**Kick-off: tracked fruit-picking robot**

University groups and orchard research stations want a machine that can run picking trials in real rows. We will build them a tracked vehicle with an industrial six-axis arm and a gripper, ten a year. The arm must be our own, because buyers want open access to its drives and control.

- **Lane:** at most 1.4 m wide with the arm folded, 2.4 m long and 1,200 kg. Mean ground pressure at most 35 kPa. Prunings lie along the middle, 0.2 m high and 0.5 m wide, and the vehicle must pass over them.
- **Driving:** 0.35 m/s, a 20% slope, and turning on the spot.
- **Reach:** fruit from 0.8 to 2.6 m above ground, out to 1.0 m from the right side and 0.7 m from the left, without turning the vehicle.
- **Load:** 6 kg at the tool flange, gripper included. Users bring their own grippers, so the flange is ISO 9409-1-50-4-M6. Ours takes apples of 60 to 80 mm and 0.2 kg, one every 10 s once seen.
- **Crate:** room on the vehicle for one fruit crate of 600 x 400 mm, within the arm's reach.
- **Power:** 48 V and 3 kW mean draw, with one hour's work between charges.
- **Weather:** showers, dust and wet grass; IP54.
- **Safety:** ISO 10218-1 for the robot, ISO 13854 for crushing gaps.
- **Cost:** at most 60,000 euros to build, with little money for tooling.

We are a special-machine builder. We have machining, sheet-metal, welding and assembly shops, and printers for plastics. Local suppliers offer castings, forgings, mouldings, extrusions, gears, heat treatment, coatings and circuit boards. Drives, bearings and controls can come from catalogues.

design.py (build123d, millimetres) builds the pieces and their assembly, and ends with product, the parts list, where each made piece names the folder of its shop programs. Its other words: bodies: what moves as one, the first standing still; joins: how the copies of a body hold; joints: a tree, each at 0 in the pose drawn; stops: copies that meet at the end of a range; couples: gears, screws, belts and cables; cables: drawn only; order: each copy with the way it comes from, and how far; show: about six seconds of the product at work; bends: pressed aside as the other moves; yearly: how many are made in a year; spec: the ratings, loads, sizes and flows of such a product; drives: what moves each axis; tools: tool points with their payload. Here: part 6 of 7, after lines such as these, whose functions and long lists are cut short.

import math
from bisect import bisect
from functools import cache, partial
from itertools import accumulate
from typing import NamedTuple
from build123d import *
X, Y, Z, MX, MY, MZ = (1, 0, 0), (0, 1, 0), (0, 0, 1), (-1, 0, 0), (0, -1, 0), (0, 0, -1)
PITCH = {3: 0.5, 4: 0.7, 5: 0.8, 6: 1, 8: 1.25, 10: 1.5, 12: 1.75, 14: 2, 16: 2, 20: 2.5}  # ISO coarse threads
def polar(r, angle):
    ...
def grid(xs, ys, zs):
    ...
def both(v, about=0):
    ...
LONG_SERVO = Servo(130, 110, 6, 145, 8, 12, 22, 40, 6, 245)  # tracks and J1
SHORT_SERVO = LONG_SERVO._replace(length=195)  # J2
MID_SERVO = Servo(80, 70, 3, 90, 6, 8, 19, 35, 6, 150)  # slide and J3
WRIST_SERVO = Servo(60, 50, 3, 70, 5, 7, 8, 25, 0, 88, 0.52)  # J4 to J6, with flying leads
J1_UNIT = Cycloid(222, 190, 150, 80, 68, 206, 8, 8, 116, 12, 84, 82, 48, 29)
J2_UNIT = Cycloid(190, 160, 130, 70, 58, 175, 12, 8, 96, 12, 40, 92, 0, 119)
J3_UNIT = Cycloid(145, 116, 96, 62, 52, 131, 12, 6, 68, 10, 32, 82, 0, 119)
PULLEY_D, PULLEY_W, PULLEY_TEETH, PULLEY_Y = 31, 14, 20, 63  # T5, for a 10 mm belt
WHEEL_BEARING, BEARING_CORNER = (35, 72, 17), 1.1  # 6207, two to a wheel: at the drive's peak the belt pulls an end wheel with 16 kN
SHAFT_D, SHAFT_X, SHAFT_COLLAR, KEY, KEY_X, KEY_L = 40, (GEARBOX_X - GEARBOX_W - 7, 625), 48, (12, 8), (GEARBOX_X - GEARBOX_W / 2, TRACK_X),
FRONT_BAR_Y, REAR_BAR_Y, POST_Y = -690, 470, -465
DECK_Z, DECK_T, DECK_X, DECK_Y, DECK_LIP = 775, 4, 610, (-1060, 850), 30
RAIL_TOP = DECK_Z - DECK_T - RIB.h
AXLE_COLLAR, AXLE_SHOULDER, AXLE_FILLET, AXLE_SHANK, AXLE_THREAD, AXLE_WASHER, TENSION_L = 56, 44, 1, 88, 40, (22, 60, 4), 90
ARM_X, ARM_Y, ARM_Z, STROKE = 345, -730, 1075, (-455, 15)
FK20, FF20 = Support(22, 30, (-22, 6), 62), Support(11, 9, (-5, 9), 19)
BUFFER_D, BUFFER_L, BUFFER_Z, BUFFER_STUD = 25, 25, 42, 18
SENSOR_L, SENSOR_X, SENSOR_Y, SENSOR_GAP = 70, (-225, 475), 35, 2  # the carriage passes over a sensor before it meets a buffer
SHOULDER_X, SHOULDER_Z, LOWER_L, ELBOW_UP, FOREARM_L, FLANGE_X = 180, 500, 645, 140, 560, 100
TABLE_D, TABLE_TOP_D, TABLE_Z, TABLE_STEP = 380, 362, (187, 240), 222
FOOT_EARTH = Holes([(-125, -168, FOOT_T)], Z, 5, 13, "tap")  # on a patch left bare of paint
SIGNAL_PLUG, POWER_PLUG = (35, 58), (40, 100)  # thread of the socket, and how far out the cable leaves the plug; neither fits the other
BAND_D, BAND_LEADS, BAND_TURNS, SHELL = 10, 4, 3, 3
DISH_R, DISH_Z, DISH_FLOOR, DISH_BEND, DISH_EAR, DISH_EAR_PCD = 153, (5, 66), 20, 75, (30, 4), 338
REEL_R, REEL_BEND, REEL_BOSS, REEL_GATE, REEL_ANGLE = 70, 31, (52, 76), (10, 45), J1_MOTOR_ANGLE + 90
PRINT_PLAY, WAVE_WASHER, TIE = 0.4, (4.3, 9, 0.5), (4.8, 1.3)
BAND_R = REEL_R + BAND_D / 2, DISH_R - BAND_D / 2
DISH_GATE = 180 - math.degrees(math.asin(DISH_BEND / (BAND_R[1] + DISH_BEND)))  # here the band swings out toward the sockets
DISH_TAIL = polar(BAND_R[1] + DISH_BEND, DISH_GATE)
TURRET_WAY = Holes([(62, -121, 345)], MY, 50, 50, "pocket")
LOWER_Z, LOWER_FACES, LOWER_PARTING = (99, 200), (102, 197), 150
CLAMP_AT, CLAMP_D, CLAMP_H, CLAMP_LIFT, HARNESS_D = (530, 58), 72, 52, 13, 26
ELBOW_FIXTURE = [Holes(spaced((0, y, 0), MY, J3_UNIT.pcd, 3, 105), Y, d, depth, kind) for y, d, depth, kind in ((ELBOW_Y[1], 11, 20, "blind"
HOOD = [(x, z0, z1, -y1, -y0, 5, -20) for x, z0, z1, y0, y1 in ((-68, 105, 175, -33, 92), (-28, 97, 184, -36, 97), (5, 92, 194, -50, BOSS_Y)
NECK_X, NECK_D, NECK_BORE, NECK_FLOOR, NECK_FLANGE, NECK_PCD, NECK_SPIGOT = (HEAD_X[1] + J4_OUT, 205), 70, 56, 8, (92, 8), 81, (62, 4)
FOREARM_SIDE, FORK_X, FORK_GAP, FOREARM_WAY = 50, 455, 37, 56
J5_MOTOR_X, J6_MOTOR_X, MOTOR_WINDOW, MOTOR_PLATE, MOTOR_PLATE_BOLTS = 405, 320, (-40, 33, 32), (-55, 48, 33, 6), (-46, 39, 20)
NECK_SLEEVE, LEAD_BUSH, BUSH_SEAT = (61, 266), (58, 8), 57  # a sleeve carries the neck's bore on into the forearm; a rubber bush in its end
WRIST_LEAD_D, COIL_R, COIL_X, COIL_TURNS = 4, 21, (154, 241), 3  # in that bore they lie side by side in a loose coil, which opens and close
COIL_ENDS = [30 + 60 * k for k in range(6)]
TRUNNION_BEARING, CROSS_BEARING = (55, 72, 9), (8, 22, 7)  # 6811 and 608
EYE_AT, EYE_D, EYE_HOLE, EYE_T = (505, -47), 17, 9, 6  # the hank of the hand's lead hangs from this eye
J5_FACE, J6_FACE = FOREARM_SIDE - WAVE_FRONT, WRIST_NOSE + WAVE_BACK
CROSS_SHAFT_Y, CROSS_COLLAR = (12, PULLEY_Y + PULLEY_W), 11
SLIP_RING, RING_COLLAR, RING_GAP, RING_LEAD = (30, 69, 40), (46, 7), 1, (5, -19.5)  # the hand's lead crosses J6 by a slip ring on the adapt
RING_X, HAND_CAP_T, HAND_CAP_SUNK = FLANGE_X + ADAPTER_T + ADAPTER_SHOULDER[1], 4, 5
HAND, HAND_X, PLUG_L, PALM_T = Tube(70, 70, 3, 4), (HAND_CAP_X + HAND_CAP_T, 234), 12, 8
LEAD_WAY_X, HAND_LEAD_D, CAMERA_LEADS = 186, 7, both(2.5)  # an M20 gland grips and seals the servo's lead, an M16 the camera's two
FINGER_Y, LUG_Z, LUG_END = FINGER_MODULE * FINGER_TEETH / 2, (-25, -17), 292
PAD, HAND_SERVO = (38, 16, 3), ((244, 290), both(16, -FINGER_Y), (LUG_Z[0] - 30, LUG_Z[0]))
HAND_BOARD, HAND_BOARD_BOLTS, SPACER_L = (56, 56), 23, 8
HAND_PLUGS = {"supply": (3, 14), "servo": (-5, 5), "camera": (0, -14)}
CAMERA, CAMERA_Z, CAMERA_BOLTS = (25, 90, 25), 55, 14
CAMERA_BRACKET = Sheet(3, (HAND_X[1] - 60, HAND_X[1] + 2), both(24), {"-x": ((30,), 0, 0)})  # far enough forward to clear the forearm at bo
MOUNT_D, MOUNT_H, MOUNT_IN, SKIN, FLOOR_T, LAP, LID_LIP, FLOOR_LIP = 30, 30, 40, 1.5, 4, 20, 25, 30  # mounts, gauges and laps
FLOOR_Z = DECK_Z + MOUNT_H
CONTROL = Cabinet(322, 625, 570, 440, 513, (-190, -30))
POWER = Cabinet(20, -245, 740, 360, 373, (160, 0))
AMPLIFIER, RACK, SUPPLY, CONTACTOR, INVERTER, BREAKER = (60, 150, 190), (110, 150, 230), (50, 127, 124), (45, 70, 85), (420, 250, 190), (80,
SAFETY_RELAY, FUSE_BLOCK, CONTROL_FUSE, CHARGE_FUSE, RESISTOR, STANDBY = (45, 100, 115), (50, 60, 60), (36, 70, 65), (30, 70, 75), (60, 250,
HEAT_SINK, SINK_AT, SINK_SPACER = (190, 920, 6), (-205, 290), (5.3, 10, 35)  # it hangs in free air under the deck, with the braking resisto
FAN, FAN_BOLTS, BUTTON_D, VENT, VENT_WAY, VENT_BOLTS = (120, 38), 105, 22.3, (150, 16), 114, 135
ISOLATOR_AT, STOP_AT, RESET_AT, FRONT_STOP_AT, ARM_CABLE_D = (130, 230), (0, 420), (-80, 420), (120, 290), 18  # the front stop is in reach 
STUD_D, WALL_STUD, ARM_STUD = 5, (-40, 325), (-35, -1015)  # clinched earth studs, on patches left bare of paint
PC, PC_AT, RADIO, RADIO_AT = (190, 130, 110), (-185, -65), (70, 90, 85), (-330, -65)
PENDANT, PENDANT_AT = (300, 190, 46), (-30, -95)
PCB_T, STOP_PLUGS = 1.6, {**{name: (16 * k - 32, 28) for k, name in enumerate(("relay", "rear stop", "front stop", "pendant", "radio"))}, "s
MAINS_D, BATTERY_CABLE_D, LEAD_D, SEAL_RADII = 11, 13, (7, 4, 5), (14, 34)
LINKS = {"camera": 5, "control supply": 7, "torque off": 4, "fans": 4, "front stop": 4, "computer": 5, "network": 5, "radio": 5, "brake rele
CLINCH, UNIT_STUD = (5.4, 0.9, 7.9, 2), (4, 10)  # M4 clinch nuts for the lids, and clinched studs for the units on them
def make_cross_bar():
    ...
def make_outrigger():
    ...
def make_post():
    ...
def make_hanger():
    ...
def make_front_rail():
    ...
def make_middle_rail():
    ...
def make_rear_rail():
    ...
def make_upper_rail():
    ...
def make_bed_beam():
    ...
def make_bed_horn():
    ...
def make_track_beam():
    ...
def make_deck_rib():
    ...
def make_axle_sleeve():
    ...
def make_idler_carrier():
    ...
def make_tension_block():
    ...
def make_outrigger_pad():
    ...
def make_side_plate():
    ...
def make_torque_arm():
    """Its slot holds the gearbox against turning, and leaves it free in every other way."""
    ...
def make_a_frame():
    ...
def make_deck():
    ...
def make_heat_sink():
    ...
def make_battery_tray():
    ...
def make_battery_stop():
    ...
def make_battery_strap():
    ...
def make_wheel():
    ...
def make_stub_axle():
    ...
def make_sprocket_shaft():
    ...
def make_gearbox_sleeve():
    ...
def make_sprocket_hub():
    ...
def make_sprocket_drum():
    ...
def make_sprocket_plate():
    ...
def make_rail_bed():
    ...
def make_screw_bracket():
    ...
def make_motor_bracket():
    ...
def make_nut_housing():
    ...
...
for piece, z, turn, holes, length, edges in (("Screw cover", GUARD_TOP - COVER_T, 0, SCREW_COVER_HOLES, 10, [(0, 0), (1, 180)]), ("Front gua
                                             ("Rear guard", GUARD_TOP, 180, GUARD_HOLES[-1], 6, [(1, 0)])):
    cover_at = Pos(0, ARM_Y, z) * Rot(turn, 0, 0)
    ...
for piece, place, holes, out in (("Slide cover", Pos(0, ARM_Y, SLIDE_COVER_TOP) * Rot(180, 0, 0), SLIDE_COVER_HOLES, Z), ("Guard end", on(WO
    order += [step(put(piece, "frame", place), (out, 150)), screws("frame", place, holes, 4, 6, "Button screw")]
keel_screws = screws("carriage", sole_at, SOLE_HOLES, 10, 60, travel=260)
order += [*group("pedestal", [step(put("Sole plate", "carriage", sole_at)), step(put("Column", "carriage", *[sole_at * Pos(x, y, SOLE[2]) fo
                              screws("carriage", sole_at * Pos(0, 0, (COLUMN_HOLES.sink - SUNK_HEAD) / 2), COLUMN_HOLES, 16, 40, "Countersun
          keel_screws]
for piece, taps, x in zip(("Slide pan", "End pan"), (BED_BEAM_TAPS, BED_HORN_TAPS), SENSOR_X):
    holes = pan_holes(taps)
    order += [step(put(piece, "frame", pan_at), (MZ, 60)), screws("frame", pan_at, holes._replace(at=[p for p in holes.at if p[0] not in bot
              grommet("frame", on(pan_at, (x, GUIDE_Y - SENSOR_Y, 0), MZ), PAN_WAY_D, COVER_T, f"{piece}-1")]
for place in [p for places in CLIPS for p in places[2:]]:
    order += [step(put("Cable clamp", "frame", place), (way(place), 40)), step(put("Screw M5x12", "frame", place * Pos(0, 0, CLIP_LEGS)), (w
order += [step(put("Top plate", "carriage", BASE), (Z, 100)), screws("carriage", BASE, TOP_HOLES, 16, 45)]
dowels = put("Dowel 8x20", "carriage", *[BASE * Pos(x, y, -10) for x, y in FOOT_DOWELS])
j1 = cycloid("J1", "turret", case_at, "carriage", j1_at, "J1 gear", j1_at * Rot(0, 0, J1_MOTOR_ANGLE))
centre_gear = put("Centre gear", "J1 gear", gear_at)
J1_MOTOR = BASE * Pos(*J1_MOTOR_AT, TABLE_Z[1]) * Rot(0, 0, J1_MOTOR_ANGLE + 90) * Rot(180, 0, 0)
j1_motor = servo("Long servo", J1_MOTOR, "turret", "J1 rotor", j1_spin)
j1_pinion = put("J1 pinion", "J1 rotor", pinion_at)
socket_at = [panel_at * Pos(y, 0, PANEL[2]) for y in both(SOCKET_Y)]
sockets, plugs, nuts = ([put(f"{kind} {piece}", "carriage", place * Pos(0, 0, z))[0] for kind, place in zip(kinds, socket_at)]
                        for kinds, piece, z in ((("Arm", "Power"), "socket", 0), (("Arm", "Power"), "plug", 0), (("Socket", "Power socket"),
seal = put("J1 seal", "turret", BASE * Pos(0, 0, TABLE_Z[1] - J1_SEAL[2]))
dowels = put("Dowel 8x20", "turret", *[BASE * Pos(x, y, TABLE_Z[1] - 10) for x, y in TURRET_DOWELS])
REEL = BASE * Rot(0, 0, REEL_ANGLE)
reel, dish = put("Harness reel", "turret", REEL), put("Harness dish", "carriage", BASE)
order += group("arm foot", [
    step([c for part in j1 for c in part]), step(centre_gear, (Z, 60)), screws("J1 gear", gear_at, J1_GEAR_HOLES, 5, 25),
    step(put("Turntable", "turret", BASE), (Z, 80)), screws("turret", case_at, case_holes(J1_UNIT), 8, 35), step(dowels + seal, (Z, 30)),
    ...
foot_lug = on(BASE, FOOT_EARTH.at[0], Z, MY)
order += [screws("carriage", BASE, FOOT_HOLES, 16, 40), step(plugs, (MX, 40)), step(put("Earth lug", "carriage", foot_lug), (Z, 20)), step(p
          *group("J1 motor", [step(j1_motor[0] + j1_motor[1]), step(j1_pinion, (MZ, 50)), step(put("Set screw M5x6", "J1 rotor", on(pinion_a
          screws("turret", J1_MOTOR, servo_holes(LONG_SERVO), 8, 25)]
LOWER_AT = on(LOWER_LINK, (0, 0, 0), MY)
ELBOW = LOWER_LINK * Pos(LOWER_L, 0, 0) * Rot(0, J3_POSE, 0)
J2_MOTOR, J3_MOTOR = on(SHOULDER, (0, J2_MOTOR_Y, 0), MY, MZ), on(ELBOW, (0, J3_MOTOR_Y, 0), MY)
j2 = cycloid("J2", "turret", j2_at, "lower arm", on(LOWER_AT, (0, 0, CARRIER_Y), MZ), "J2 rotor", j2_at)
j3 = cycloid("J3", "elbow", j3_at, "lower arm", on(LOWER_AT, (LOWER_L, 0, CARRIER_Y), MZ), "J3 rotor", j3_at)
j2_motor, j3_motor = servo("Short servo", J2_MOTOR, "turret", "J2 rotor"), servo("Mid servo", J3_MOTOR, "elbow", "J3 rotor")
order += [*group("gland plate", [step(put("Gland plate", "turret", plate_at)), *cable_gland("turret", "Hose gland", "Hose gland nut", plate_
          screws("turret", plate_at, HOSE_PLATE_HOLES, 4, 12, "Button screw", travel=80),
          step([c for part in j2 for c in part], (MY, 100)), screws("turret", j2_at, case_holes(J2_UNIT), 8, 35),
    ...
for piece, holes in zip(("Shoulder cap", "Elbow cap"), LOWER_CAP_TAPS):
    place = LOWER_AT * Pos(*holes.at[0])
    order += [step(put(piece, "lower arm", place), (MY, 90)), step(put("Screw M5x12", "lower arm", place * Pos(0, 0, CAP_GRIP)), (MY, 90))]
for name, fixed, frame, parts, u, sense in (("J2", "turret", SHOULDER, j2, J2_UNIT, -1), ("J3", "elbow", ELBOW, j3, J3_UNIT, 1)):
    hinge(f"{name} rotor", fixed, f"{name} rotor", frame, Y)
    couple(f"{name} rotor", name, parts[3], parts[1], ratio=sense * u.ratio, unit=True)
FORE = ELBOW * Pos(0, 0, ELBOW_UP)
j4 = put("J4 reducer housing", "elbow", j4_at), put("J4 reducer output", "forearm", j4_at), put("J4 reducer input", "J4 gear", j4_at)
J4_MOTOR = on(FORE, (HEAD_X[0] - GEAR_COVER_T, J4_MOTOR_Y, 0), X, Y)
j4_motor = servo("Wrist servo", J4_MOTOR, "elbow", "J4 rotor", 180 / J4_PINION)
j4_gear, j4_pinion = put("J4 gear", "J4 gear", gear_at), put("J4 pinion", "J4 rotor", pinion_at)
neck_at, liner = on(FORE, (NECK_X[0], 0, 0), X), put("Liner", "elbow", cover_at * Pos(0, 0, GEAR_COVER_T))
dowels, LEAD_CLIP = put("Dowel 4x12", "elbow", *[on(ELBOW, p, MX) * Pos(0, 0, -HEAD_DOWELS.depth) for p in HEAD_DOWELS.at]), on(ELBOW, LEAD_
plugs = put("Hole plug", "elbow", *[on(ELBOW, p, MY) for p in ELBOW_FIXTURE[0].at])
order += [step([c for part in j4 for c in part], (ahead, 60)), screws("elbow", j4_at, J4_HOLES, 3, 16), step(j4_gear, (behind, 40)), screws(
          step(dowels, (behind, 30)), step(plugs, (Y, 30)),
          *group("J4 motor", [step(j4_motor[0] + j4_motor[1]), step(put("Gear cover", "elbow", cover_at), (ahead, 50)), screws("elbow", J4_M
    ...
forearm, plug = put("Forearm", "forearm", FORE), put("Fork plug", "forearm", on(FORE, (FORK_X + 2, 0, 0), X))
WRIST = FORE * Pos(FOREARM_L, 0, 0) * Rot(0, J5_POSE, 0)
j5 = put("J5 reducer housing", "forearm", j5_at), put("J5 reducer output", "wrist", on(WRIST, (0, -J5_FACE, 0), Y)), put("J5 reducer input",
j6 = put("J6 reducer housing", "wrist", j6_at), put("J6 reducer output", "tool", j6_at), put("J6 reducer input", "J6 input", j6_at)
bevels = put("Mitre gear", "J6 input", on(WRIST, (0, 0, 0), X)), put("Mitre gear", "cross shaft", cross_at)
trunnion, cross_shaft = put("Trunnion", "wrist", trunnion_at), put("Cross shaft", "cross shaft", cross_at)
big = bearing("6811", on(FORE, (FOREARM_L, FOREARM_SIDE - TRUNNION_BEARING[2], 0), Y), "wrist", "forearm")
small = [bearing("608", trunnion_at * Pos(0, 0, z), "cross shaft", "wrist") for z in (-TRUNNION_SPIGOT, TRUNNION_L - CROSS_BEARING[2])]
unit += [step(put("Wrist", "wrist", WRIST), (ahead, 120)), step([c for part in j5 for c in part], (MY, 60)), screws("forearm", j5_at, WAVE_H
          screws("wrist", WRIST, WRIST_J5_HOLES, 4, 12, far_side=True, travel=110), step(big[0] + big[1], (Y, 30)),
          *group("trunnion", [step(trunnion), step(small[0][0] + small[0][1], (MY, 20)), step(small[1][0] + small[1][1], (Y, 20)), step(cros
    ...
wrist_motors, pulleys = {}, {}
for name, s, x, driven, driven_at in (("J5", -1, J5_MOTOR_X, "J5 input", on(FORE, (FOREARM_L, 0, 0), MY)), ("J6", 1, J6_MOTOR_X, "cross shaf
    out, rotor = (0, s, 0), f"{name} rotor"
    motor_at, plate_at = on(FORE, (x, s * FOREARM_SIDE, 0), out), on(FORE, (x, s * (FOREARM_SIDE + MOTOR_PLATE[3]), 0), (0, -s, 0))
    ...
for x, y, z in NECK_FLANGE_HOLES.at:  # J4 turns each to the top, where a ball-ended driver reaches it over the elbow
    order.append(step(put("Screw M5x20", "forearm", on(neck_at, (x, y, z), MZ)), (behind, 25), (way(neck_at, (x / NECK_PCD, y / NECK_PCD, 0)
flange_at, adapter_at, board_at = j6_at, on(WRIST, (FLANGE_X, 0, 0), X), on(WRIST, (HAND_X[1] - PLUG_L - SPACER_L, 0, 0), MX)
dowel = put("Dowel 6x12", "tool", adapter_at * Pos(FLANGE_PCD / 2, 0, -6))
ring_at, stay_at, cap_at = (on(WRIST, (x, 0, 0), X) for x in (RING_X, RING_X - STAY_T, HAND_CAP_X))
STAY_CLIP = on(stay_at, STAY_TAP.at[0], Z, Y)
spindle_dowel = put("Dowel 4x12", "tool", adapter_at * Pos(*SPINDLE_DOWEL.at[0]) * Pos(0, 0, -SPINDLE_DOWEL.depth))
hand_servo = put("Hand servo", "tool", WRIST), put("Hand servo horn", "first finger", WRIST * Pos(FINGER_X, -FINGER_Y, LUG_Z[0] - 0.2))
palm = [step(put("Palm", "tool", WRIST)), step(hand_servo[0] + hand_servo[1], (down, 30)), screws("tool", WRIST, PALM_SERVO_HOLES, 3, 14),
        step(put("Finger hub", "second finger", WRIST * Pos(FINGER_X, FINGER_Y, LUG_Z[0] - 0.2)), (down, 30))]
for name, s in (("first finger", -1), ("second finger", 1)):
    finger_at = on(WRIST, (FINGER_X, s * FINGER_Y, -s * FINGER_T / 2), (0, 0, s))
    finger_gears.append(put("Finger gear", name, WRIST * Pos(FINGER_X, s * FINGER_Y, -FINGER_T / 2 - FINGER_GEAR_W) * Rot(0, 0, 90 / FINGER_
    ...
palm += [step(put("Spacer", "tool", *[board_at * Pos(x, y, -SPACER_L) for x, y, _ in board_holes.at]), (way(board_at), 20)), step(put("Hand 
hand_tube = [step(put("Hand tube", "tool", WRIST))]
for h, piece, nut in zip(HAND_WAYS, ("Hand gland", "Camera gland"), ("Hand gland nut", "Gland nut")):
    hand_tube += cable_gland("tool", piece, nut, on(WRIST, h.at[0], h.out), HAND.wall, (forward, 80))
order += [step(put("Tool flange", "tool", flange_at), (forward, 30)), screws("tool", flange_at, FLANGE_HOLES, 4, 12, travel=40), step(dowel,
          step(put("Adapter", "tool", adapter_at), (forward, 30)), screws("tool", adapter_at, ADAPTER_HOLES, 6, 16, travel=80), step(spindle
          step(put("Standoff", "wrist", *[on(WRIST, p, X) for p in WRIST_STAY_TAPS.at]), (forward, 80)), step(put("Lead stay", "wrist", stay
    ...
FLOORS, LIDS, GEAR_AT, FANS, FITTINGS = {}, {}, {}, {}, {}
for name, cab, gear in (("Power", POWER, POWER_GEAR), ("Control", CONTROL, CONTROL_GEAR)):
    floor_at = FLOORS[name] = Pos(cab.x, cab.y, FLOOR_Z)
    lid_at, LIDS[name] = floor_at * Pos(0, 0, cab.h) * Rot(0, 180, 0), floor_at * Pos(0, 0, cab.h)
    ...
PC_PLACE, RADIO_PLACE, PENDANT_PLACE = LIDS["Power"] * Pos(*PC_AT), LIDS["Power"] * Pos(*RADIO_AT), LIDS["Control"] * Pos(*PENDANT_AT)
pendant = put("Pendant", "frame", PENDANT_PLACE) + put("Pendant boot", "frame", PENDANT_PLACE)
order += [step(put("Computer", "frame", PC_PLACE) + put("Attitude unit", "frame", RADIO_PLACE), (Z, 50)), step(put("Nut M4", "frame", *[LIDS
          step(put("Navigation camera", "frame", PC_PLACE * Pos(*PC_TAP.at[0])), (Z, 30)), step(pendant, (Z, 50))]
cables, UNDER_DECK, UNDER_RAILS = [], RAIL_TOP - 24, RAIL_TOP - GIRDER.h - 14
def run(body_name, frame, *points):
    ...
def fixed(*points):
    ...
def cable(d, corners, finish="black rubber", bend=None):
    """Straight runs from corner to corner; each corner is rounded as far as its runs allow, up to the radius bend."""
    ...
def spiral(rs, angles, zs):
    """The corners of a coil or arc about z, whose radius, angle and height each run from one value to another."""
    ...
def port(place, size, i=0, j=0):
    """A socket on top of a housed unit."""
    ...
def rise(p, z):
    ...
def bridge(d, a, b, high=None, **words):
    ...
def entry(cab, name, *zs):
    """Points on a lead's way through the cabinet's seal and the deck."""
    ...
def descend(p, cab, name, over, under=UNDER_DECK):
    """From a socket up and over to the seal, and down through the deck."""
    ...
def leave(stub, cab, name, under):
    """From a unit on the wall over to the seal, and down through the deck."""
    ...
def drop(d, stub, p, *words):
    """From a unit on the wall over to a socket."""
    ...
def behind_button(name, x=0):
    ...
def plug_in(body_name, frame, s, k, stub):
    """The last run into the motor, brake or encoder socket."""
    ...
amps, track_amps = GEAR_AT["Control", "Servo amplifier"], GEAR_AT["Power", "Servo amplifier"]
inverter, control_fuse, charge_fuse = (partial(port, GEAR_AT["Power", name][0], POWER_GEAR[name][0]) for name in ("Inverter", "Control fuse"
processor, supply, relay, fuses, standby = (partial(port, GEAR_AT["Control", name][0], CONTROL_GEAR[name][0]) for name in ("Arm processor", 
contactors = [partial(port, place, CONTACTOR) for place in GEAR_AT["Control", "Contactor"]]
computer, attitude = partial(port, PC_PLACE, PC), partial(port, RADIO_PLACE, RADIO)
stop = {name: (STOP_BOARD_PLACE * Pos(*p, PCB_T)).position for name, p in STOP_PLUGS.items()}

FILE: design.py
UNDER_SINK = port(RESISTORS[0], RESISTOR).Z - 45
for (cab, name, amp), place in zip(((POWER, "right", track_amps[0]), (CONTROL, "arm", amps[2]), (POWER, "left", track_amps[1])), RESISTORS):
    cable(6, descend(port(amp, AMPLIFIER), cab, f"{name} resistor", 290, UNDER_SINK) + rise(port(place, RESISTOR), UNDER_SINK)[::-1])
for a, b in zip(RESISTORS, RESISTORS[1:]):  # their thermal switches
    bridge(4, port(a, RESISTOR, 1, 1), port(b, RESISTOR, 1, -1), UNDER_SINK)
cable(4, descend(stop["heat"], CONTROL, "heat", 200, UNDER_SINK) + rise(port(RESISTORS[-1], RESISTOR, -1, 1), UNDER_SINK)[::-1])

# earth; each lid's lead has a loop, so that the lid can be lifted
ends = {key: run("frame", place, LUG_MOUTH, (LUG_MOUTH[0] + 20, *LUG_MOUTH[1:]), (LUG_MOUTH[0] + 28, 0, 32)) for key, place in lugs.items()}
for name, cab in (("Power", POWER), ("Control", CONTROL)):
    under, floor, wall, lid = (ends[name, part] for part in ("deck", "floor", "wall", "lid"))
    cable(4, under + entry(cab, "earth", under[2][1].Z, floor[2][1].Z) + floor[::-1], "green rubber")
    cable(4, floor + rise(floor[2][1], wall[2][1].Z)[1:] + wall[::-1], "green rubber")
    cable(4, wall + fixed(wall[2][1] + Vector(-130, -20, -30), lid[2][1] + Vector(-130, -30, 0)) + lid[::-1], "green rubber")
cable(4, descend(inverter(-0.2), POWER, "inverter earth", 225, RAIL_TOP - 12) + ends["Power", "deck"][::-1], "green rubber")

# 24 V, bus and stop circuit
for d, a, b, high in ((7, supply(-1, -1), fuses(1, 1), 185), (4, fuses(1, -1), processor(-1, -1), 275), (5, fuses(0, -1), relay(-1, 1), 290), (4, processor(-1, 1), port(amps[-1], AMPLIFIER, 1, 1), 270),
                      (4, stop["relay"], relay(-1, -1), 305), (4, stop["pendant"], processor(-0.5, -1), 285), (4, relay(1, 1), port(amps[-1], AMPLIFIER, 1, 0), 240),
                      (4, processor(0, 1), relay(1, 0), 295), (4, supply(0, 1), fuses(1, 0), 200), (4, fuses(-1, 0), standby(-1), 245),
                      *[(4, relay(k, -1), contactor(0, -1), 265) for k, contactor in enumerate(contactors)]):
    bridge(d, a, b, FLOOR_Z + high)
drop(4, behind_button("rear stop"), stop["rear stop"])
drop(4, behind_button("reset"), relay(0, 1))
fans = {name: [run("frame", place, (0, FAN[0] / 2 - 1, FAN[1]), (0, FAN[0] / 2 - 1, FAN[1] + 40)) for place in places] for name, places in FANS.items()}
drop(3, fans["Control"][0], fuses(-1, 1))
cable(3, fans["Power"][0] + fans["Power"][1][::-1])
gland = [run("frame", FITTINGS["leads"], (*p, -80), (*p, GLAND_L[32] + 30)) for p in GLAND_WAYS]


def to_lid(k, socket):
    """Out through the gland, and over the lid's edge to a socket of the computer or the attitude unit."""
    x, y, _ = gland[k][1][1]
    low, high, back = FLOOR_Z + POWER.h + 12, socket.Z + 35, POWER.y + 45
    return gland[k] + fixed((x, y, low), (socket.X, back, low), (socket.X, back, high)) + rise(socket, high)[::-1]


FAR_ENDS = {"control supply": (supply(1, 1), rise(control_fuse(1), FLOOR_Z + 150)), "torque off": (port(amps[0], AMPLIFIER, -1, 0), rise(port(track_amps[0], AMPLIFIER, -1, 0), FLOOR_Z + 280)),
            "fans": (fuses(-1, -1), fans["Power"][0]), "front stop": (stop["front stop"], behind_button("front stop")), "computer": (fuses(0, 1), to_lid(0, computer(-1))[::-1]),
            "network": (processor(0.5, 1), to_lid(1, computer(-0.7))[::-1]), "radio": (stop["radio"], to_lid(2, attitude(1))[::-1]), "camera": (None, to_lid(3, computer(-0.4))[::-1])}
for k, (name, (start, far)) in enumerate(FAR_ENDS.items()):  # between the cabinets
    start, under = start or entry(CONTROL, "arm signal", FLOOR_Z + 150)[0][1], 676 - 7 * k
    near = descend(start, CONTROL, name, 330 + 7 * k, under)
    cable(LINKS[name], near + leave(far, POWER, name, under)[::-1])
drop(5, to_lid(4, computer(0.5))[::-1], port(track_amps[0], AMPLIFIER, -1, 1))
bridge(3, attitude(-1), computer(0))
cable(4, run("frame", PC_PLACE * Pos(*PC_TAP.at[0]), (0, 30, 56), (0, 47, 56)) + run("frame", PC_PLACE, (0.17 * PC[0], 0.335 * PC[1], PC[2] + 56)) + fixed(computer(1)))
tail = run("frame", PENDANT_PLACE, (PENDANT[0] / 2 + 105, -40, PENDANT[2] / 2), (PENDANT[0] / 2 + 140, -40, PENDANT[2] / 2))
through = run("frame", FITTINGS["pendant"], (0, 0, 72), (0, 0, -60))
drop(8, tail + fixed((tail[1][1].X, through[0][1].Y, tail[1][1].Z)) + through, processor(1, 1))

# brake release
drop(4, behind_button("release", -4), standby(1))
cable(4, behind_button("release", 4) + behind_button("selector", 4)[::-1])
drop(4, behind_button("selector", -4), stop["selector"])
for amp in amps:
    drop(3, behind_button("selector"), port(amp, AMPLIFIER, 0.5, -1))
cable(LINKS["brake release"], leave(behind_button("selector"), CONTROL, "brake release", 618) + descend(port(track_amps[0], AMPLIFIER, 0.5, -1), POWER, "brake release", 300, 618)[::-1])
bridge(3, *[port(amp, AMPLIFIER, 0.5, -1) for amp in track_amps])

# tracks and slide
for k, d in enumerate(LEAD_D):
    for amp, hand in zip(track_amps, HANDS):
        cable(d, descend(port(amp, AMPLIFIER, k - 1, -1), POWER, (hand, k), 250 + 9 * k, 655 + 9 * k) + plug_in("frame", track_motors[hand], LONG_SERVO, k, 66 + 9 * k))
    turn = plug_in("frame", slide_motor_at, MID_SERVO, k, 36)
    x, y, z = turn[0][1].X, POST_Y - 70 - 12 * k, UNDER_RAILS
    cable(d, descend(port(amps[0], AMPLIFIER, k - 1, -1), CONTROL, ("slide", k), 250 + 9 * k, z) + fixed((-120 - 12 * k, y, z), (x, y, z), (x, ARM_Y + 90, z), (x, ARM_Y + 90, turn[0][1].Z)) + turn)
for k, place in enumerate(SENSORS):
    tail = (place * Pos(0, 0, -SENSOR_L)).position
    cable(3, descend(processor(0.5 * k, -1), CONTROL, ("sensor", k), 345, UNDER_RAILS) + fixed((30, tail.Y, UNDER_RAILS)) + rise(tail, UNDER_RAILS)[::-1])

# the two arm cables: clamped as far as the deck's front lip, then a free arch to the base, which only bends as the slide moves
ARCHES = ([(-216, -1071, 808), (-35, -1145, 910), (30, -1040, 1075), (-98, -935, 1133)], [(-178, -1071, 805), (15, -1150, 905), (90, -1030, 1090), (-56, -925, 1133)])
for k, (name, clips, arch, plug_at, (_, out)) in enumerate(zip(("arm power", "arm signal"), CLIPS, ARCHES, socket_at[::-1], (POWER_PLUG, SIGNAL_PLUG))):
    for n, amp in enumerate(amps[1:]):
        cable(8 - 3 * k, descend(port(amp, AMPLIFIER, 2 * k - 1, -1), CONTROL, name, 250 + 10 * n + 70 * k, FLOOR_Z + 150))
    rear, front, first, second, lip = ((p * Pos(-ARM_CABLE_D / 2 - CLIP_REACH, 0, ARM_CABLE_D / 2 + CLIP_BAND)).position for p in clips)
    under = fixed(rear + Vector(0, 90, 0), rear + Vector(0, 8, 0), front - Vector(0, 8, 0), front - Vector(0, 50, 0), first + Vector(0, 75, 0), first + Vector(0, 30, 0),
                  second - Vector(0, 16, 0), second - Vector(0, 50, 0), (lip.X, lip.Y, second.Z), lip - Vector(0, 0, 7), lip + Vector(0, 0, 12))
    cable(ARM_CABLE_D, entry(CONTROL, name, FLOOR_Z + 150, DECK_Z - DECK_T - 2, DECK_Z - 65) + under + fixed(*arch) + run("carriage", plug_at, (-PLUG_SPOUT - 20, 0, out), (-PLUG_SPOUT, 0, out)), bend=160)
for start in (fuses(0, 0), processor(1, -1)):  # the hand's supply and bus go with the signal cable
    cable(4, descend(start, CONTROL, "arm signal", 390, FLOOR_Z + 150))

# in the arm: up through J1, by the hose along the lower arm, and through J4
SPLIT, WAY_X, WAY_Z = (0, 0, TABLE_Z[1] + 20), TURRET_WAY.at[0][0], TURRET_WAY.at[0][2]
# the band is four bonded leads, two for signals and two for power, tied to the reel and to the dish's tail; between the ties it only bends, and stays slack at both ends of J1
for k, (x, y, _) in enumerate(grid((-1 - BAND_D, -1), both(BAND_D / 2), [0])):
    level = [DISH_FLOOR + (k + 0.5) * BAND_D] * 2
    in_reel = run("turret", REEL, (x, y, SPLIT[2]), (x, y, level[0])) + run("turret", REEL * Pos(REEL_BEND, REEL_BEND), *spiral([REEL_BEND] * 2, (-90, REEL_GATE[1]), level))
    in_pan = run("carriage", BASE, *spiral(BAND_R, (REEL_ANGLE + REEL_GATE[1], DISH_GATE + 360 * BAND_TURNS), level), (*polar(BAND_R[1], DISH_GATE), level[0]))
    on_tail = run("carriage", BASE * Pos(*DISH_TAIL), *spiral([DISH_BEND] * 2, (DISH_GATE - 180, -90), level), (-35, -DISH_BEND, level[0]))
    cable(BAND_D, in_reel + in_pan + on_tail + run("carriage", socket_at[k // 2], (0, 0, -40), (0, 0, -22)), bend=DISH_R)
for k, d in enumerate(LEAD_D):
    past_motor = run("turret", BASE, SPLIT, (0, 0, SPLIT[2] + 40), (-9, 70, 345 + 8 * k))
    cable(d, past_motor + run("turret", BASE, (-9, 100, 360 + 8 * k), (30, 135, 360 + 45 * k)) + plug_in("turret", J1_MOTOR, LONG_SERVO, k, 45))
    turn = plug_in("turret", J2_MOTOR, SHORT_SERVO, k, 36)
    cable(d, past_motor + run("turret", BASE, (-9, 100, 385 + 8 * k), (SHOULDER_X - 95, turn[0][1].Y - ARM_Y, turn[0][1].Z - ARM_Z)) + turn)
HOSE_END, LIFT = (HOOD[0][0] + GLAND_THREAD, 0, 0), LOWER_FACES[1] + CLAMP_LIFT
# it is gripped at the turret, on the lower arm and at the elbow
# the loop between the last two stands out to the side, and is long enough to go round the lower arm's back and lie beside the head when J3 folds back
ELBOW_LOOP, LOOP_TAIL = [(665, CLAMP_AT[1], LIFT), (645, -25, 325), (720, -35, 400), (815, 10, 355)], (-270, 0, 0)
cable(HARNESS_D, run("turret", BASE, SPLIT, (WAY_X, -10, WAY_Z), (WAY_X, -228, WAY_Z)) + run("lower arm", LOWER_AT, (-10, 10, 268), (110, 26, 232), (205, 41, 176), (300, 60, 176), (385, 65, 176), (445, CLAMP_AT[1], LIFT))
      + run("lower arm", LOWER_AT, *ELBOW_LOOP) + run("elbow", FORE, LOOP_TAIL, (HOOD[0][0] - GLAND_L[40], 0, 0), HOSE_END), bend=90)
ELBOW_SPLIT, WRIST_SPLIT = (HOSE_END[0] + 6, 0, 0), (NECK_X[0] + 4, 0, 0)
PAST_J4 = run("elbow", FORE, ELBOW_SPLIT, (ELBOW_SPLIT[0], 60, 0))
cable(14, run("elbow", FORE, HOSE_END, WRIST_SPLIT))  # the wrist's six torsion-rated leads, in a loose braid: gripped by the hose's gland, and next by the neck's bush


def neck_coil(end):
    """A wrist lead from the liner's mouth, round the neck's bore and through the bush, which it meets at the angle end."""
    axis, start, core = on(FORE, (0, 0, 0), X), end - 150, WRIST_LEAD_D + 0.5
    coil = spiral([COIL_R] * 2, (start + 105, start + 105 + 360 * COIL_TURNS), COIL_X)
    return (run("elbow", axis, *[(*polar(core, start), x) for x in (WRIST_SPLIT[0], WRIST_SPLIT[0] + 6)])
            + run("forearm", axis, (*polar(14, start + 60), COIL_X[0] - 6), *coil, *[(*polar(COIL_R, end), x) for x in (COIL_X[1] + 6, NECK_SLEEVE[1], NECK_SLEEVE[1] + 7)]))


for k in range(3):
    turn = plug_in("elbow", J3_MOTOR, MID_SERVO, k, 45 + 10 * k)
    cable(LEAD_D[k], PAST_J4 + run("elbow", ELBOW, (-85 - 10 * k, 75, ELBOW_UP - 55)) + turn)
    cable(4, run("elbow", FORE, ELBOW_SPLIT) + plug_in("elbow", J4_MOTOR, WRIST_SERVO, k, 18))
    side = [plug_in("forearm", wrist_motors[name][1], WRIST_SERVO, k, 9) for name in ("J5", "J6")]
    y5, y6 = (s * (FOREARM_SIDE + servo_plug(WRIST_SERVO, (0.45, 0.71, 0.9)[k])[2]) for s in (-1, 1))
    end5, end6, past = COIL_ENDS[(4, 1, 0)[k]], COIL_ENDS[(5, 3, 2)[k]], 35 if k else -35
    cable(WRIST_LEAD_D, neck_coil(end6) + run("forearm", FORE, (283, y6, 0)) + side[1][1:])
    cable(WRIST_LEAD_D, neck_coil(end5) + run("forearm", FORE, (295, y5 * 0.7, past), (340, y5 * 0.7, past), (362, y5, 0)) + side[0][1:])

# the hand's lead runs outside, from its clamp on the elbow to its clamp on the wrist's stay; its spare length is a hank that hangs from the forearm
# it is a retractile PUR cord, and the hank is its two heat-set coils, held only at their foot, by the strap: one pays out and draws in as J4 turns, the other as J5 does
HANK, HANK_R, HANK_TURNS, HANK_L, HANK_FOOT, HANK_AT = Pos(732, ARM_Y, 2075), 25, 10, 190, -115, ((-10, 8, -14), (5, 66, 0))
HANK_COILS, HANK_FRONT, HANK_SIDE = [HANK * Pos(x, y, HANK_FOOT) * Rot(0, tilt, 0) for x, y, tilt in HANK_AT], HANK_AT[0][1] - HANK_R, HANK_AT[1][0] + HANK_R
hank = run("forearm", HANK_COILS[0], *spiral([HANK_R] * 2, (-90, 360 * HANK_TURNS - 90), (HANK_L, 0)))
hank += run("forearm", HANK, (HANK_SIDE, HANK_FRONT, HANK_FOOT)) + run("forearm", HANK_COILS[1], *spiral([HANK_R] * 2, (0, 360 * HANK_TURNS), (0, HANK_L)))
hand = {name: run("tool", board_at, (*p, PCB_T), (*p, HAND_X[1] - PLUG_L - SPACER_L - LEAD_WAY_X)) for name, p in HAND_PLUGS.items()}
in_clip, in_stay = (run(body_name, place, *[(-HAND_LEAD_D / 2 - CLIP_REACH, y, HAND_LEAD_D / 2 + CLIP_BAND) for y in ys]) for body_name, place, ys in (("elbow", LEAD_CLIP, both(62)), ("wrist", STAY_CLIP, (-45, 14))))
cable(HAND_LEAD_D, run("elbow", FORE, ELBOW_SPLIT, (ELBOW_SPLIT[0], 115, 0), (50, 115, 55)) + in_clip + run("forearm", HANK, (-95, HANK_FRONT, 80)) + hank + run("forearm", HANK, (HANK_SIDE, 105, 80))
      + run("wrist", WRIST, (240, 140, -30)) + in_stay + run("wrist", ring_at, *[(RING_OUTLET[0] + x, 0, RING_OUTLET[1]) for x in (8, -2)]), "white rubber", 35)
from_ring = run("tool", WRIST, *[(x, 0, RING_LEAD[1]) for x in (RING_X + SLIP_RING[2], LEAD_WAY_X - 4)])
cable(RING_LEAD[0], from_ring + run("tool", board_at, (*HAND_PLUGS["supply"], 16)) + hand["supply"][:1])
cable(3, hand["servo"] + run("tool", WRIST, (LEAD_WAY_X, HAND_PLUGS["servo"][0], -74), (205, -FINGER_Y, -74), (225, -FINGER_Y, -48), (HAND_SERVO[0][0], -FINGER_Y, -48)))
ethernet = from_ring + run("tool", WRIST, (LEAD_WAY_X, 12, CAMERA_LEADS[0]))  # it leaves the slip ring's lead inside the tube
for z, start in zip(CAMERA_LEADS, (ethernet, hand["camera"] + run("tool", WRIST, (LEAD_WAY_X, 16, CAMERA_LEADS[1])))):  # the camera's data and its 5 V
    x = CAMERA_BRACKET.x[0] + CAMERA_BRACKET.t + CAMERA[0] / 2 - z
    cable(3, start + run("tool", WRIST, (LEAD_WAY_X, 73 - z, z), (x, 73 - z, CAMERA_Z), (x, CAMERA[1] / 2, CAMERA_Z)))
cable(8, run("forearm", HANK, (0, -24, -265), (0, -24, 100)) + run("forearm", FORE, (EYE_AT[0], -FOREARM_SIDE - EYE_T / 2, EYE_AT[1] - EYE_D / 2)), "white rubber")  # the strap

# the arm's earth lead, from its foot to its stud on the deck, ahead of the slide's guard
cable(5, run("carriage", foot_lug, LUG_MOUTH, (LUG_MOUTH[0] + 30, *LUG_MOUTH[1:])) + fixed((ARM_X + FOOT_EARTH.at[0][0], ARM_Y - 240, DECK_Z + 12)) + ends["Arm", "deck"][1::-1])

LONG_SERVO_NAME = "AC servo motor 1.5 kW 230 V 4.8 N m 3000 rpm, 130 frame, short shaft 22 x 40, with 24 V brake and absolute encoder"
SHORT_SERVO_NAME = "AC servo motor 1.3 kW 230 V 8.3 N m, 3000 rpm at most, 130 frame, short shaft 22 x 40, with 24 V brake and absolute encoder"
MID_SERVO_NAME = "AC servo motor 750 W 230 V 2.4 N m 3000 rpm, 80 frame, with 24 V brake and absolute encoder"
WRIST_SERVO_NAME = "AC servo motor 100 W 230 V 0.32 N m, 6000 rpm at most, flat 60 frame, with 24 V brake, absolute encoder and 300 mm flying leads"
SLIP_RING_NAME = "through-bore slip ring 30 x 69 x 40, 12 ways of 5 A, for 100 Mbit Ethernet and RS-485, 250 rpm, IP54"
FRAME_PAINT, DARK_PAINT, WHEEL_PAINT, DECK_PAINT, MOTOR_PAINT = "#77797b paint", "#2e3032 paint", "#55575a paint", "#cfd0d0 paint", "#1c1d1f paint"
ARM_PAINT, BASE_PAINT, WHITE_PAINT, ANODISED, STEEL, BLACK = "#e6e6e3 paint", "#b4b5b5 paint", "#f2f2f0 paint", "black anodised aluminium", "bright steel", "black plastic"

def copies(piece, shape):
    return [Compound.cast(shape.wrapped.Moved(place.wrapped)) for place in at[piece]]


def made(folder, material, finish, **words):
    return {"folder": folder, "material": material, "finish": finish, **words}


def thread(male, d, pitch, z0, z1):
    return {"male": male, "d": d, "pitch": pitch, "from": [0, 0, z0], "to": [0, 0, z1]}


def bought(name, grams, material, finish, *taps, **words):
    threads = [{"male": False, "d": h.d, "pitch": PITCH[h.d], "from": list(p), "to": list(Vector(p) - Vector(h.out) * h.depth)} for h in taps for p in h.at]
    return {"bought": name, "grams": grams, "material": material, "finish": finish, **({"threads": threads} if threads else {}), **words}


if __name__ == "__main__":
    assembly = Compound(children=[
        *copies("Cross bar", make_cross_bar()),  # Cross bar
        *copies("Outrigger", make_outrigger()),  # Outrigger
        *copies("Front rail", make_front_rail()),  # Front rail
        *copies("Middle rail", make_middle_rail()),  # Middle rail
        *copies("Rear rail", make_rear_rail()),  # Rear rail
        *copies("Hanger", make_hanger()),  # Hanger
        *copies("Track beam", make_track_beam()),  # Track beam
        *copies("Idler carrier", make_idler_carrier()),  # Idler carrier
        *copies("Tension block", make_tension_block()),  # Tension block
        *copies("Outrigger pad", make_outrigger_pad()),  # Outrigger pad
        *copies("Post", make_post()),  # Post
        *copies("Upper rail", make_upper_rail()),  # Upper rail
        *copies("Bed beam", make_bed_beam()),  # Bed beam
        *copies("Bed horn", make_bed_horn()),  # Bed horn
        *copies("Side plate", make_side_plate()),  # Side plate
        *copies("Battery tray", make_battery_tray()),  # Battery tray
        *copies("Deck rib", make_deck_rib()),  # Deck rib
        *copies("Deck", make_deck()),  # Deck
        *copies("Earth stud", make_pin(STUD_D, 0, 12)),  # Earth stud
        *copies("Earth lug", make_earth_lug()),  # Earth lug
        *copies("Nut M5", make_nut(5)),  # Nut M5
        *copies("Heat sink", make_heat_sink()),  # Heat sink
        *copies("Sink spacer", make_ring(*SINK_SPACER)),  # Sink spacer
        *copies("Screw M5x45", make_cap_screw(5, 45)),  # Screw M5x45
        *copies("Braking resistor", make_module(RESISTOR, 4)),  # Braking resistor
        *copies("Cable clamp", make_p_clip(ARM_CABLE_D)),  # Cable clamp
        *copies("Tapping screw", make_tapping_screw(9.5)),  # Tapping screw
        *copies("Track", make_track()),  # Track
        *copies("Stub axle", make_stub_axle()),  # Stub axle
        *copies("Axle sleeve", make_axle_sleeve()),  # Axle sleeve
        *copies("Washer M20", make_ring(*AXLE_WASHER)),  # Washer M20
        *copies("Lock nut M20", make_nut(20, 6)),  # Lock nut M20
        *copies("Tension screw", make_tension_screw()),  # Tension screw
        *copies("Nut M12", make_nut(12)),  # Nut M12
        *copies("Wheel", make_wheel()),  # Wheel
        *copies("Hub cap", make_end_cap(WHEEL_BEARING[1] + 0.8, 7)),  # Hub cap
        *copies("Bearing 6207 inner ring", make_inner_ring(WHEEL_BEARING, BEARING_CORNER)),  # Bearing 6207 inner ring
        *copies("Bearing 6207 outer ring", make_outer_ring(WHEEL_BEARING)),  # Bearing 6207 outer ring
        *copies("Circlip", make_circlip(WHEEL_BEARING[0])),  # Circlip
        *copies("Sprocket shaft", make_sprocket_shaft()),  # Sprocket shaft
        *copies("Key", make_key(KEY_L[1])),  # Key
        *copies("Gearbox key", make_key(KEY_L[0])),  # Gearbox key
        *copies("Flange bearing housing", make_flange_unit()),  # Flange bearing housing
        *copies("Flange bearing ring", make_flange_unit_ring()),  # Flange bearing ring
        *copies("Sprocket plate", make_sprocket_plate()),  # Sprocket plate
        *copies("Sprocket hub", make_sprocket_hub()),  # Sprocket hub
        *copies("Sprocket drum", make_sprocket_drum()),  # Sprocket drum
        *copies("Set screw M6x6", make_set_screw(6, 6)),  # Set screw M6x6
        *copies("Gearbox housing", make_gearbox()),  # Gearbox housing
        *copies("Gearbox output", make_gearbox_output()),  # Gearbox output
        *copies("Gearbox input", make_gearbox_input()),  # Gearbox input
        *copies("Gearbox sleeve", make_gearbox_sleeve()),  # Gearbox sleeve
        *copies("Shaft circlip", make_circlip(SHAFT_D)),  # Shaft circlip
        *copies("Torque arm", make_torque_arm()),  # Torque arm
        *copies("Torque bush", make_torque_bush()),  # Torque bush
        *copies("Long servo stator", make_stator(LONG_SERVO)),  # Long servo stator
        *copies("Long servo brake", make_brake(LONG_SERVO)),  # Long servo brake
        *copies("Long servo encoder", make_encoder(LONG_SERVO)),  # Long servo encoder
        *copies("Long servo rotor", make_rotor(LONG_SERVO)),  # Long servo rotor
        *copies("Set screw M8x6", make_set_screw(8, 6)),  # Set screw M8x6
        *copies("Screw M14x30", make_cap_screw(14, 30)),  # Screw M14x30
        *copies("Screw M8x25", make_cap_screw(8, 25)),  # Screw M8x25
        *copies("Screw M10x25", make_cap_screw(10, 25)),  # Screw M10x25
        *copies("Screw M10x45", make_cap_screw(10, 45)),  # Screw M10x45
        *copies("A frame", make_a_frame()),  # A frame
        *copies("Screw M16x30", make_cap_screw(16, 30)),  # Screw M16x30
        *copies("Battery", make_battery()),  # Battery
        *copies("Battery pad", make_battery_pad()),  # Battery pad
        *copies("Battery strap", make_battery_strap()),  # Battery strap
        *copies("Battery rod", make_pin(8, -260, 0)),  # Battery rod
        *copies("Lock nut M8", make_nut(8, 2.4)),  # Lock nut M8
        *copies("Battery stop", make_battery_stop()),  # Battery stop
        *copies("Screw M8x16", make_cap_screw(8, 16)),  # Screw M8x16
        *copies("Terminal fuse", make_terminal_fuse()),  # Terminal fuse
        *copies("Battery link", make_battery_link()),  # Battery link
        *copies("Screw M8x12", make_cap_screw(8, 12)),  # Screw M8x12
        *copies("Terminal boot", make_terminal_boot()),  # Terminal boot
        *copies("Link boot", make_link_boot()),  # Link boot
        *copies("Fuse boot", make_fuse_boot()),  # Fuse boot
        *copies("Rail bed", make_rail_bed()),  # Rail bed
        *copies("Guide rail", make_guide_rail()),  # Guide rail
        *copies("Screw M6x25", make_cap_screw(6, 25)),  # Screw M6x25
        *copies("Rail cap", make_pin(RAIL_CAP[0] + 0.08, 0, RAIL_CAP[1])),  # Rail cap
        *copies("Guide block", make_guide_block()),  # Guide block
        *copies("Sensor nut", make_nut(8, thin=4)),  # Sensor nut
        *copies("Limit sensor", make_pin(8, -SENSOR_L, 0)),  # Limit sensor
        *copies("Ball screw", make_ball_screw()),  # Ball screw
        *copies("Ball nut", make_ball_nut()),  # Ball nut
        *copies("Mid servo stator", make_stator(MID_SERVO)),  # Mid servo stator
        *copies("Mid servo brake", make_brake(MID_SERVO)),  # Mid servo brake
        *copies("Mid servo encoder", make_encoder(MID_SERVO)),  # Mid servo encoder
        *copies("Mid servo rotor", make_rotor(MID_SERVO)),  # Mid servo rotor
        *copies("Coupling", make_coupling()),  # Coupling
        *copies("Nut housing", make_nut_housing()),  # Nut housing
        *copies("Fixed support ring", make_support_ring(FK20)),  # Fixed support ring
        *copies("Buffer", make_buffer(BUFFER_D, BUFFER_L, 6, BUFFER_STUD)),  # Buffer
        *copies("Buffer spacer", make_buffer_spacer()),  # Buffer spacer
        *copies("Screw bracket", make_screw_bracket()),  # Screw bracket
        *copies("Fixed support", make_support(FK20)),  # Fixed support
        *copies("Screw M6x30", make_cap_screw(6, 30)),  # Screw M6x30
        *copies("Floating support ring", make_support_ring(FF20)),  # Floating support ring
        *copies("Floating support", make_support(FF20)),  # Floating support
        *copies("Motor bracket", make_motor_bracket()),  # Motor bracket
        *copies("Screw M6x20", make_cap_screw(6, 20)),  # Screw M6x20
        *copies("Screw M8x35", make_cap_screw(8, 35)),  # Screw M8x35
        *copies("Slide cover", make_slide_cover()),  # Slide cover
        *copies("Screw cover", make_screw_cover()),  # Screw cover
        *copies("Front guard", make_front_guard()),  # Front guard
        *copies("Rear guard", make_rear_guard()),  # Rear guard
        *copies("Guard end", make_guard_end()),  # Guard end
        *copies("Slot brush", make_brush()),  # Slot brush
        *copies("Slide pan", make_slide_pan()),  # Slide pan
        *copies("End pan", make_end_pan()),  # End pan
        *copies("Button screw M4x6", make_button_screw(4, 6)),  # Button screw M4x6
        *copies("Carriage", make_carriage()),  # Carriage
        *copies("Keel", make_keel()),  # Keel
        *copies("Sole plate", make_sole_plate()),  # Sole plate
        *copies("Screw M10x60", make_cap_screw(10, 60)),  # Screw M10x60
        *copies("Column", make_column()),  # Column
        *copies("Countersunk screw M16x40", make_sunk_screw(16, 40)),  # Countersunk screw M16x40
        *copies("Screw M16x40", make_cap_screw(16, 40)),  # Screw M16x40
        *copies("Screw M8x30", make_cap_screw(8, 30)),  # Screw M8x30
        *copies("Top plate", make_top_plate()),  # Top plate
        *copies("Screw M16x45", make_cap_screw(16, 45)),  # Screw M16x45
        *copies("Dowel 8x20", make_pin(8, 0, 20)),  # Dowel 8x20
        *copies("J1 reducer case", make_cycloid_case(J1_UNIT)),  # J1 reducer case
        *copies("J1 reducer carrier", make_cycloid_carrier(J1_UNIT)),  # J1 reducer carrier
        *copies("J1 reducer discs", make_cycloid_discs(J1_UNIT)),  # J1 reducer discs
        *copies("J1 reducer eccentric", make_cycloid_input(J1_UNIT)),  # J1 reducer eccentric
        *copies("Centre gear", make_centre_gear()),  # Centre gear
        *copies("J1 pinion", make_j1_pinion()),  # J1 pinion
        *copies("Arm socket", make_arm_socket(SIGNAL_PLUG)),  # Arm socket
        *copies("Arm plug", make_arm_plug(SIGNAL_PLUG)),  # Arm plug
        *copies("Power socket", make_arm_socket(POWER_PLUG)),  # Power socket
        *copies("Power plug", make_arm_plug(POWER_PLUG)),  # Power plug
        *copies("Power socket nut", make_ring(POWER_PLUG[0], 48, 5)),  # Power socket nut
        *copies("Screw M5x25", make_cap_screw(5, 25)),  # Screw M5x25
        *copies("Turntable", make_turntable()),  # Turntable
        *copies("J1 seal", make_shaft_seal()),  # J1 seal
        *copies("Grease nipple", make_grease_nipple_nipple()),  # Grease nipple
        *copies("Drain plug", make_set_screw(10, 10)),  # Drain plug
        *copies("Turret", make_turret()),  # Turret
        *copies("Harness stem", make_harness_stem()),  # Harness stem
        *copies("Harness reel", make_harness_reel()),  # Harness reel
        *copies("Harness dish", make_harness_dish()),  # Harness dish
        *copies("Reel screw", make_tapping_screw(19)),  # Reel screw
        *copies("Wave washer M4", make_ring(*WAVE_WASHER)),  # Wave washer M4
        *copies("Cable tie", make_cable_tie()),  # Cable tie
        *copies("Gland plate", make_gland_plate()),  # Gland plate
        *copies("Hose gland", make_gland(40, (HARNESS_D, [(0, 0)]))),  # Hose gland
        *copies("Hose gland nut", make_ring(40, 48, GLAND_NUT)),  # Hose gland nut
        *copies("Screw M10x70", make_cap_screw(10, 70)),  # Screw M10x70
        *copies("Arm base", make_arm_base()),  # Arm base
        *copies("Screw M12x35", make_cap_screw(12, 35)),  # Screw M12x35
        *copies("Connector panel", make_connector_panel()),  # Connector panel
        *copies("Socket nut", make_ring(SIGNAL_PLUG[0], 44, 5)),  # Socket nut
        *copies("Button screw M5x12", make_button_screw(5, 12)),  # Button screw M5x12
        *copies("Set screw M5x6", make_set_screw(5, 6)),  # Set screw M5x6
        *copies("J2 reducer case", make_cycloid_case(J2_UNIT)),  # J2 reducer case
        *copies("J2 reducer carrier", make_cycloid_carrier(J2_UNIT)),  # J2 reducer carrier
        *copies("J2 reducer discs", make_cycloid_discs(J2_UNIT)),  # J2 reducer discs
        *copies("J2 reducer eccentric", make_cycloid_input(J2_UNIT, SHORT_SERVO)),  # J2 reducer eccentric
        *copies("J3 reducer case", make_cycloid_case(J3_UNIT)),  # J3 reducer case
        *copies("J3 reducer carrier", make_cycloid_carrier(J3_UNIT)),  # J3 reducer carrier
        *copies("J3 reducer discs", make_cycloid_discs(J3_UNIT)),  # J3 reducer discs
        *copies("J3 reducer eccentric", make_cycloid_input(J3_UNIT, MID_SERVO)),  # J3 reducer eccentric
        *copies("Short servo stator", make_stator(SHORT_SERVO)),  # Short servo stator
        *copies("Short servo brake", make_brake(SHORT_SERVO)),  # Short servo brake
        *copies("Short servo encoder", make_encoder(SHORT_SERVO)),  # Short servo encoder
        *copies("Short servo rotor", make_rotor(SHORT_SERVO)),  # Short servo rotor
        *copies("Lower arm", make_lower_arm()),  # Lower arm
        *copies("Washer M12", make_ring(*WASHERS[12])),  # Washer M12
        *copies("Screw M12x40", make_cap_screw(12, 40)),  # Screw M12x40
        *copies("Elbow", make_elbow()),  # Elbow
        *copies("Hole plug", make_pin(ELBOW_FIXTURE[0].d + 2 * BOOT_GRIP, 0, 6)),  # Hole plug
        *copies("Washer M10", make_ring(*WASHERS[10])),  # Washer M10
        *copies("Screw M10x35", make_cap_screw(10, 35)),  # Screw M10x35
        *copies("Arm cover", make_arm_cover()),  # Arm cover
        *copies("Button screw M4x10", make_button_screw(4, 10)),  # Button screw M4x10
        *copies("Harness clamp", make_harness_clamp()),  # Harness clamp
        *copies("Shoulder cap", make_shoulder_cap()),  # Shoulder cap
        *copies("Elbow cap", make_elbow_cap()),  # Elbow cap
        *copies("Screw M5x20", make_cap_screw(5, 20)),  # Screw M5x20
        *copies("J4 reducer housing", make_j4_housing()),  # J4 reducer housing
        *copies("J4 reducer output", make_j4_output()),  # J4 reducer output
        *copies("J4 reducer input", make_j4_input()),  # J4 reducer input
        *copies("Wrist servo stator", make_stator(WRIST_SERVO)),  # Wrist servo stator

        *copies("Wrist servo brake", make_brake(WRIST_SERVO)),  # Wrist servo brake
        *copies("Wrist servo encoder", make_encoder(WRIST_SERVO)),  # Wrist servo encoder
        *copies("Wrist servo rotor", make_rotor(WRIST_SERVO)),  # Wrist servo rotor
        *copies("J4 gear", make_j4_gear()),  # J4 gear
        *copies("J4 pinion", make_j4_pinion()),  # J4 pinion
        *copies("Liner", make_liner()),  # Liner
        *copies("Screw M3x16", make_cap_screw(3, 16)),  # Screw M3x16
        *copies("Screw M3x12", make_cap_screw(3, 12)),  # Screw M3x12
        *copies("Screw M3x20", make_cap_screw(3, 20)),  # Screw M3x20
        *copies("Gear cover", make_gear_cover()),  # Gear cover
        *copies("Dowel 4x12", make_pin(4, 0, 12)),  # Dowel 4x12
        *copies("Screw M5x12", make_cap_screw(5, 12)),  # Screw M5x12
        *copies("Set screw M4x6", make_set_screw(4, 6)),  # Set screw M4x6
        *copies("Screw M4x12", make_cap_screw(4, 12)),  # Screw M4x12
        *copies("Elbow hood", make_elbow_hood()),  # Elbow hood
        *copies("Screw M4x20", make_cap_screw(4, 20)),  # Screw M4x20
        *copies("Lead clamp", make_p_clip(HAND_LEAD_D)),  # Lead clamp
        *copies("Screw M4x16", make_cap_screw(4, 16)),  # Screw M4x16
        *copies("Forearm", make_forearm()),  # Forearm
        *copies("Neck", make_neck()),  # Neck
        *copies("Lead bush", make_lead_bush()),  # Lead bush
        *copies("Fork plug", make_end_cap(FOREARM_WAY + 2, 9, 3, 4)),  # Fork plug
        *copies("J5 reducer housing", make_wave_housing()),  # J5 reducer housing
        *copies("J5 reducer output", make_wave_output()),  # J5 reducer output
        *copies("J5 reducer input", make_wave_input(PULLEY_Y + PULLEY_W - J5_FACE)),  # J5 reducer input
        *copies("J6 reducer housing", make_wave_housing()),  # J6 reducer housing
        *copies("J6 reducer output", make_wave_output()),  # J6 reducer output
        *copies("J6 reducer input", make_wave_input(J6_FACE - CROSS_SHAFT_Y[0])),  # J6 reducer input
        *copies("Mitre gear", make_bevel()),  # Mitre gear
        *copies("Mitre spacer", make_mitre_spacer()),  # Mitre spacer
        *copies("Trunnion", make_trunnion()),  # Trunnion
        *copies("Cross shaft", make_cross_shaft()),  # Cross shaft
        *copies("Bearing 6811 inner ring", make_inner_ring(TRUNNION_BEARING)),  # Bearing 6811 inner ring
        *copies("Bearing 6811 outer ring", make_outer_ring(TRUNNION_BEARING)),  # Bearing 6811 outer ring
        *copies("Bearing 608 inner ring", make_inner_ring(CROSS_BEARING)),  # Bearing 608 inner ring
        *copies("Bearing 608 outer ring", make_outer_ring(CROSS_BEARING)),  # Bearing 608 outer ring
        *copies("Wrist", make_wrist()),  # Wrist
        *copies("Screw M3x25", make_cap_screw(3, 25)),  # Screw M3x25
        *copies("Pulley", make_pulley()),  # Pulley
        *copies("J5 belt", make_belt(FOREARM_L - J5_MOTOR_X)),  # J5 belt
        *copies("Motor plate", make_motor_plate()),  # Motor plate
        *copies("Set screw M4x10", make_set_screw(4, 10)),  # Set screw M4x10
        *copies("Side cover", make_side_cover()),  # Side cover
        *copies("J6 belt", make_belt(FOREARM_L - J6_MOTOR_X)),  # J6 belt
        *copies("Dowel 6x12", make_pin(6, 0, 12)),  # Dowel 6x12
        *copies("Hand servo", make_hand_servo()),  # Hand servo
        *copies("Hand servo horn", make_hand_horn()),  # Hand servo horn
        *copies("Palm", make_palm()),  # Palm
        *copies("Screw M3x14", make_cap_screw(3, 14)),  # Screw M3x14
        *copies("Finger hub", make_finger_hub()),  # Finger hub
        *copies("Finger gear", make_finger_gear()),  # Finger gear
        *copies("Finger", make_finger()),  # Finger
        *copies("Finger pad", make_finger_pad()),  # Finger pad
        *copies("Screw M3x30", make_cap_screw(3, 30)),  # Screw M3x30
        *copies("Spacer", make_ring(3.2, 6, SPACER_L)),  # Spacer
        *copies("Hand board", make_hand_board()),  # Hand board
        *copies("Tool flange", make_tool_flange()),  # Tool flange
        *copies("Adapter", make_adapter()),  # Adapter
        *copies("Screw M6x35", make_cap_screw(6, 35)),  # Screw M6x35
        *copies("Screw M6x16", make_cap_screw(6, 16)),  # Screw M6x16
        *copies("Standoff", make_standoff()),  # Standoff
        *copies("Lead stay", make_lead_stay()),  # Lead stay
        *copies("Slip ring housing", make_slip_ring_housing()),  # Slip ring housing
        *copies("Slip ring rotor", make_slip_ring_rotor()),  # Slip ring rotor
        *copies("Hand cap", make_hand_cap()),  # Hand cap
        *copies("Hand tube", make_hand_tube()),  # Hand tube
        *copies("Hand gland", make_gland(20, (3, [(0, -HAND_PLUGS["servo"][0])]))),  # Hand gland
        *copies("Hand gland nut", make_ring(20, 27, GLAND_NUT)),  # Hand gland nut
        *copies("Camera gland", make_gland(16, (3, [(0, z) for z in CAMERA_LEADS]))),  # Camera gland
        *copies("Camera bracket", make_camera_bracket()),  # Camera bracket
        *copies("Button screw M4x12", make_button_screw(4, 12)),  # Button screw M4x12
        *copies("Stereo camera", make_stereo_camera()),  # Stereo camera
        *copies("Screw M4x8", make_cap_screw(4, 8)),  # Screw M4x8
        *copies("Power floor", make_power_floor()),  # Power floor
        *copies("Power cable seal", make_cable_seal(POWER)),  # Power cable seal
        *copies("Grommet 90 x 4", make_grommet(90, 4)),  # Grommet 90 x 4
        *copies("Inverter", make_module(INVERTER, 24)),  # Inverter
        *copies("Screw M4x6", make_cap_screw(4, 6)),  # Screw M4x6
        *copies("Servo amplifier", make_module(AMPLIFIER, 5)),  # Servo amplifier
        *copies("Breaker", make_breaker()),  # Breaker
        *copies("Control fuse", make_module(CONTROL_FUSE)),  # Control fuse
        *copies("Charge fuse", make_module(CHARGE_FUSE)),  # Charge fuse
        *copies("Power front", make_power_front()),  # Power front
        *copies("Power back", make_power_back()),  # Power back
        *copies("Clinch nut", make_clinch_nut()),  # Clinch nut
        *copies("Button screw M4x8", make_button_screw(4, 8)),  # Button screw M4x8
        *copies("Filter vent", make_filter_vent()),  # Filter vent
        *copies("Lead gland", make_gland(32, (5, GLAND_WAYS))),  # Lead gland
        *copies("Lead gland nut", make_ring(32, 42, 5)),  # Lead gland nut
        *copies("Battery switch", make_battery_switch()),  # Battery switch
        *copies("Charging socket", make_charging_socket()),  # Charging socket
        *copies("Socket cap", make_socket_cap()),  # Socket cap
        *copies("Power lid", make_power_lid()),  # Power lid
        *copies("Power gasket", make_gasket(POWER)),  # Power gasket
        *copies("Stud M4x10", make_pin(UNIT_STUD[0], 0, UNIT_STUD[1])),  # Stud M4x10
        *copies("Rubber mount", make_buffer(MOUNT_D, MOUNT_H, 8, 20, 20)),  # Rubber mount
        *copies("Control floor", make_control_floor()),  # Control floor
        *copies("Control cable seal", make_cable_seal(CONTROL)),  # Control cable seal
        *copies("Arm processor", make_module(RACK, 8)),  # Arm processor
        *copies("Power supply", make_module(SUPPLY, 4)),  # Power supply
        *copies("Contactor", make_module(CONTACTOR)),  # Contactor
        *copies("Safety relay", make_module(SAFETY_RELAY)),  # Safety relay
        *copies("Fuse block", make_module(FUSE_BLOCK)),  # Fuse block
        *copies("Standby battery", make_module(STANDBY)),  # Standby battery
        *copies("Control front", make_control_front()),  # Control front
        *copies("Control back", make_control_back()),  # Control back
        *copies("Stop board", make_stop_board()),  # Stop board
        *copies("Fan", make_fan()),  # Fan
        *copies("Grommet 16 x 1.5", make_grommet(16, 1.5)),  # Grommet 16 x 1.5
        *copies("Stop button", make_stop_button()),  # Stop button
        *copies("Reset button", make_reset_button()),  # Reset button
        *copies("Button nut", make_ring(22, 30, 6)),  # Button nut
        *copies("Isolator", make_isolator()),  # Isolator
        *copies("Release button", make_reset_button()),  # Release button
        *copies("Release selector", make_isolator()),  # Release selector
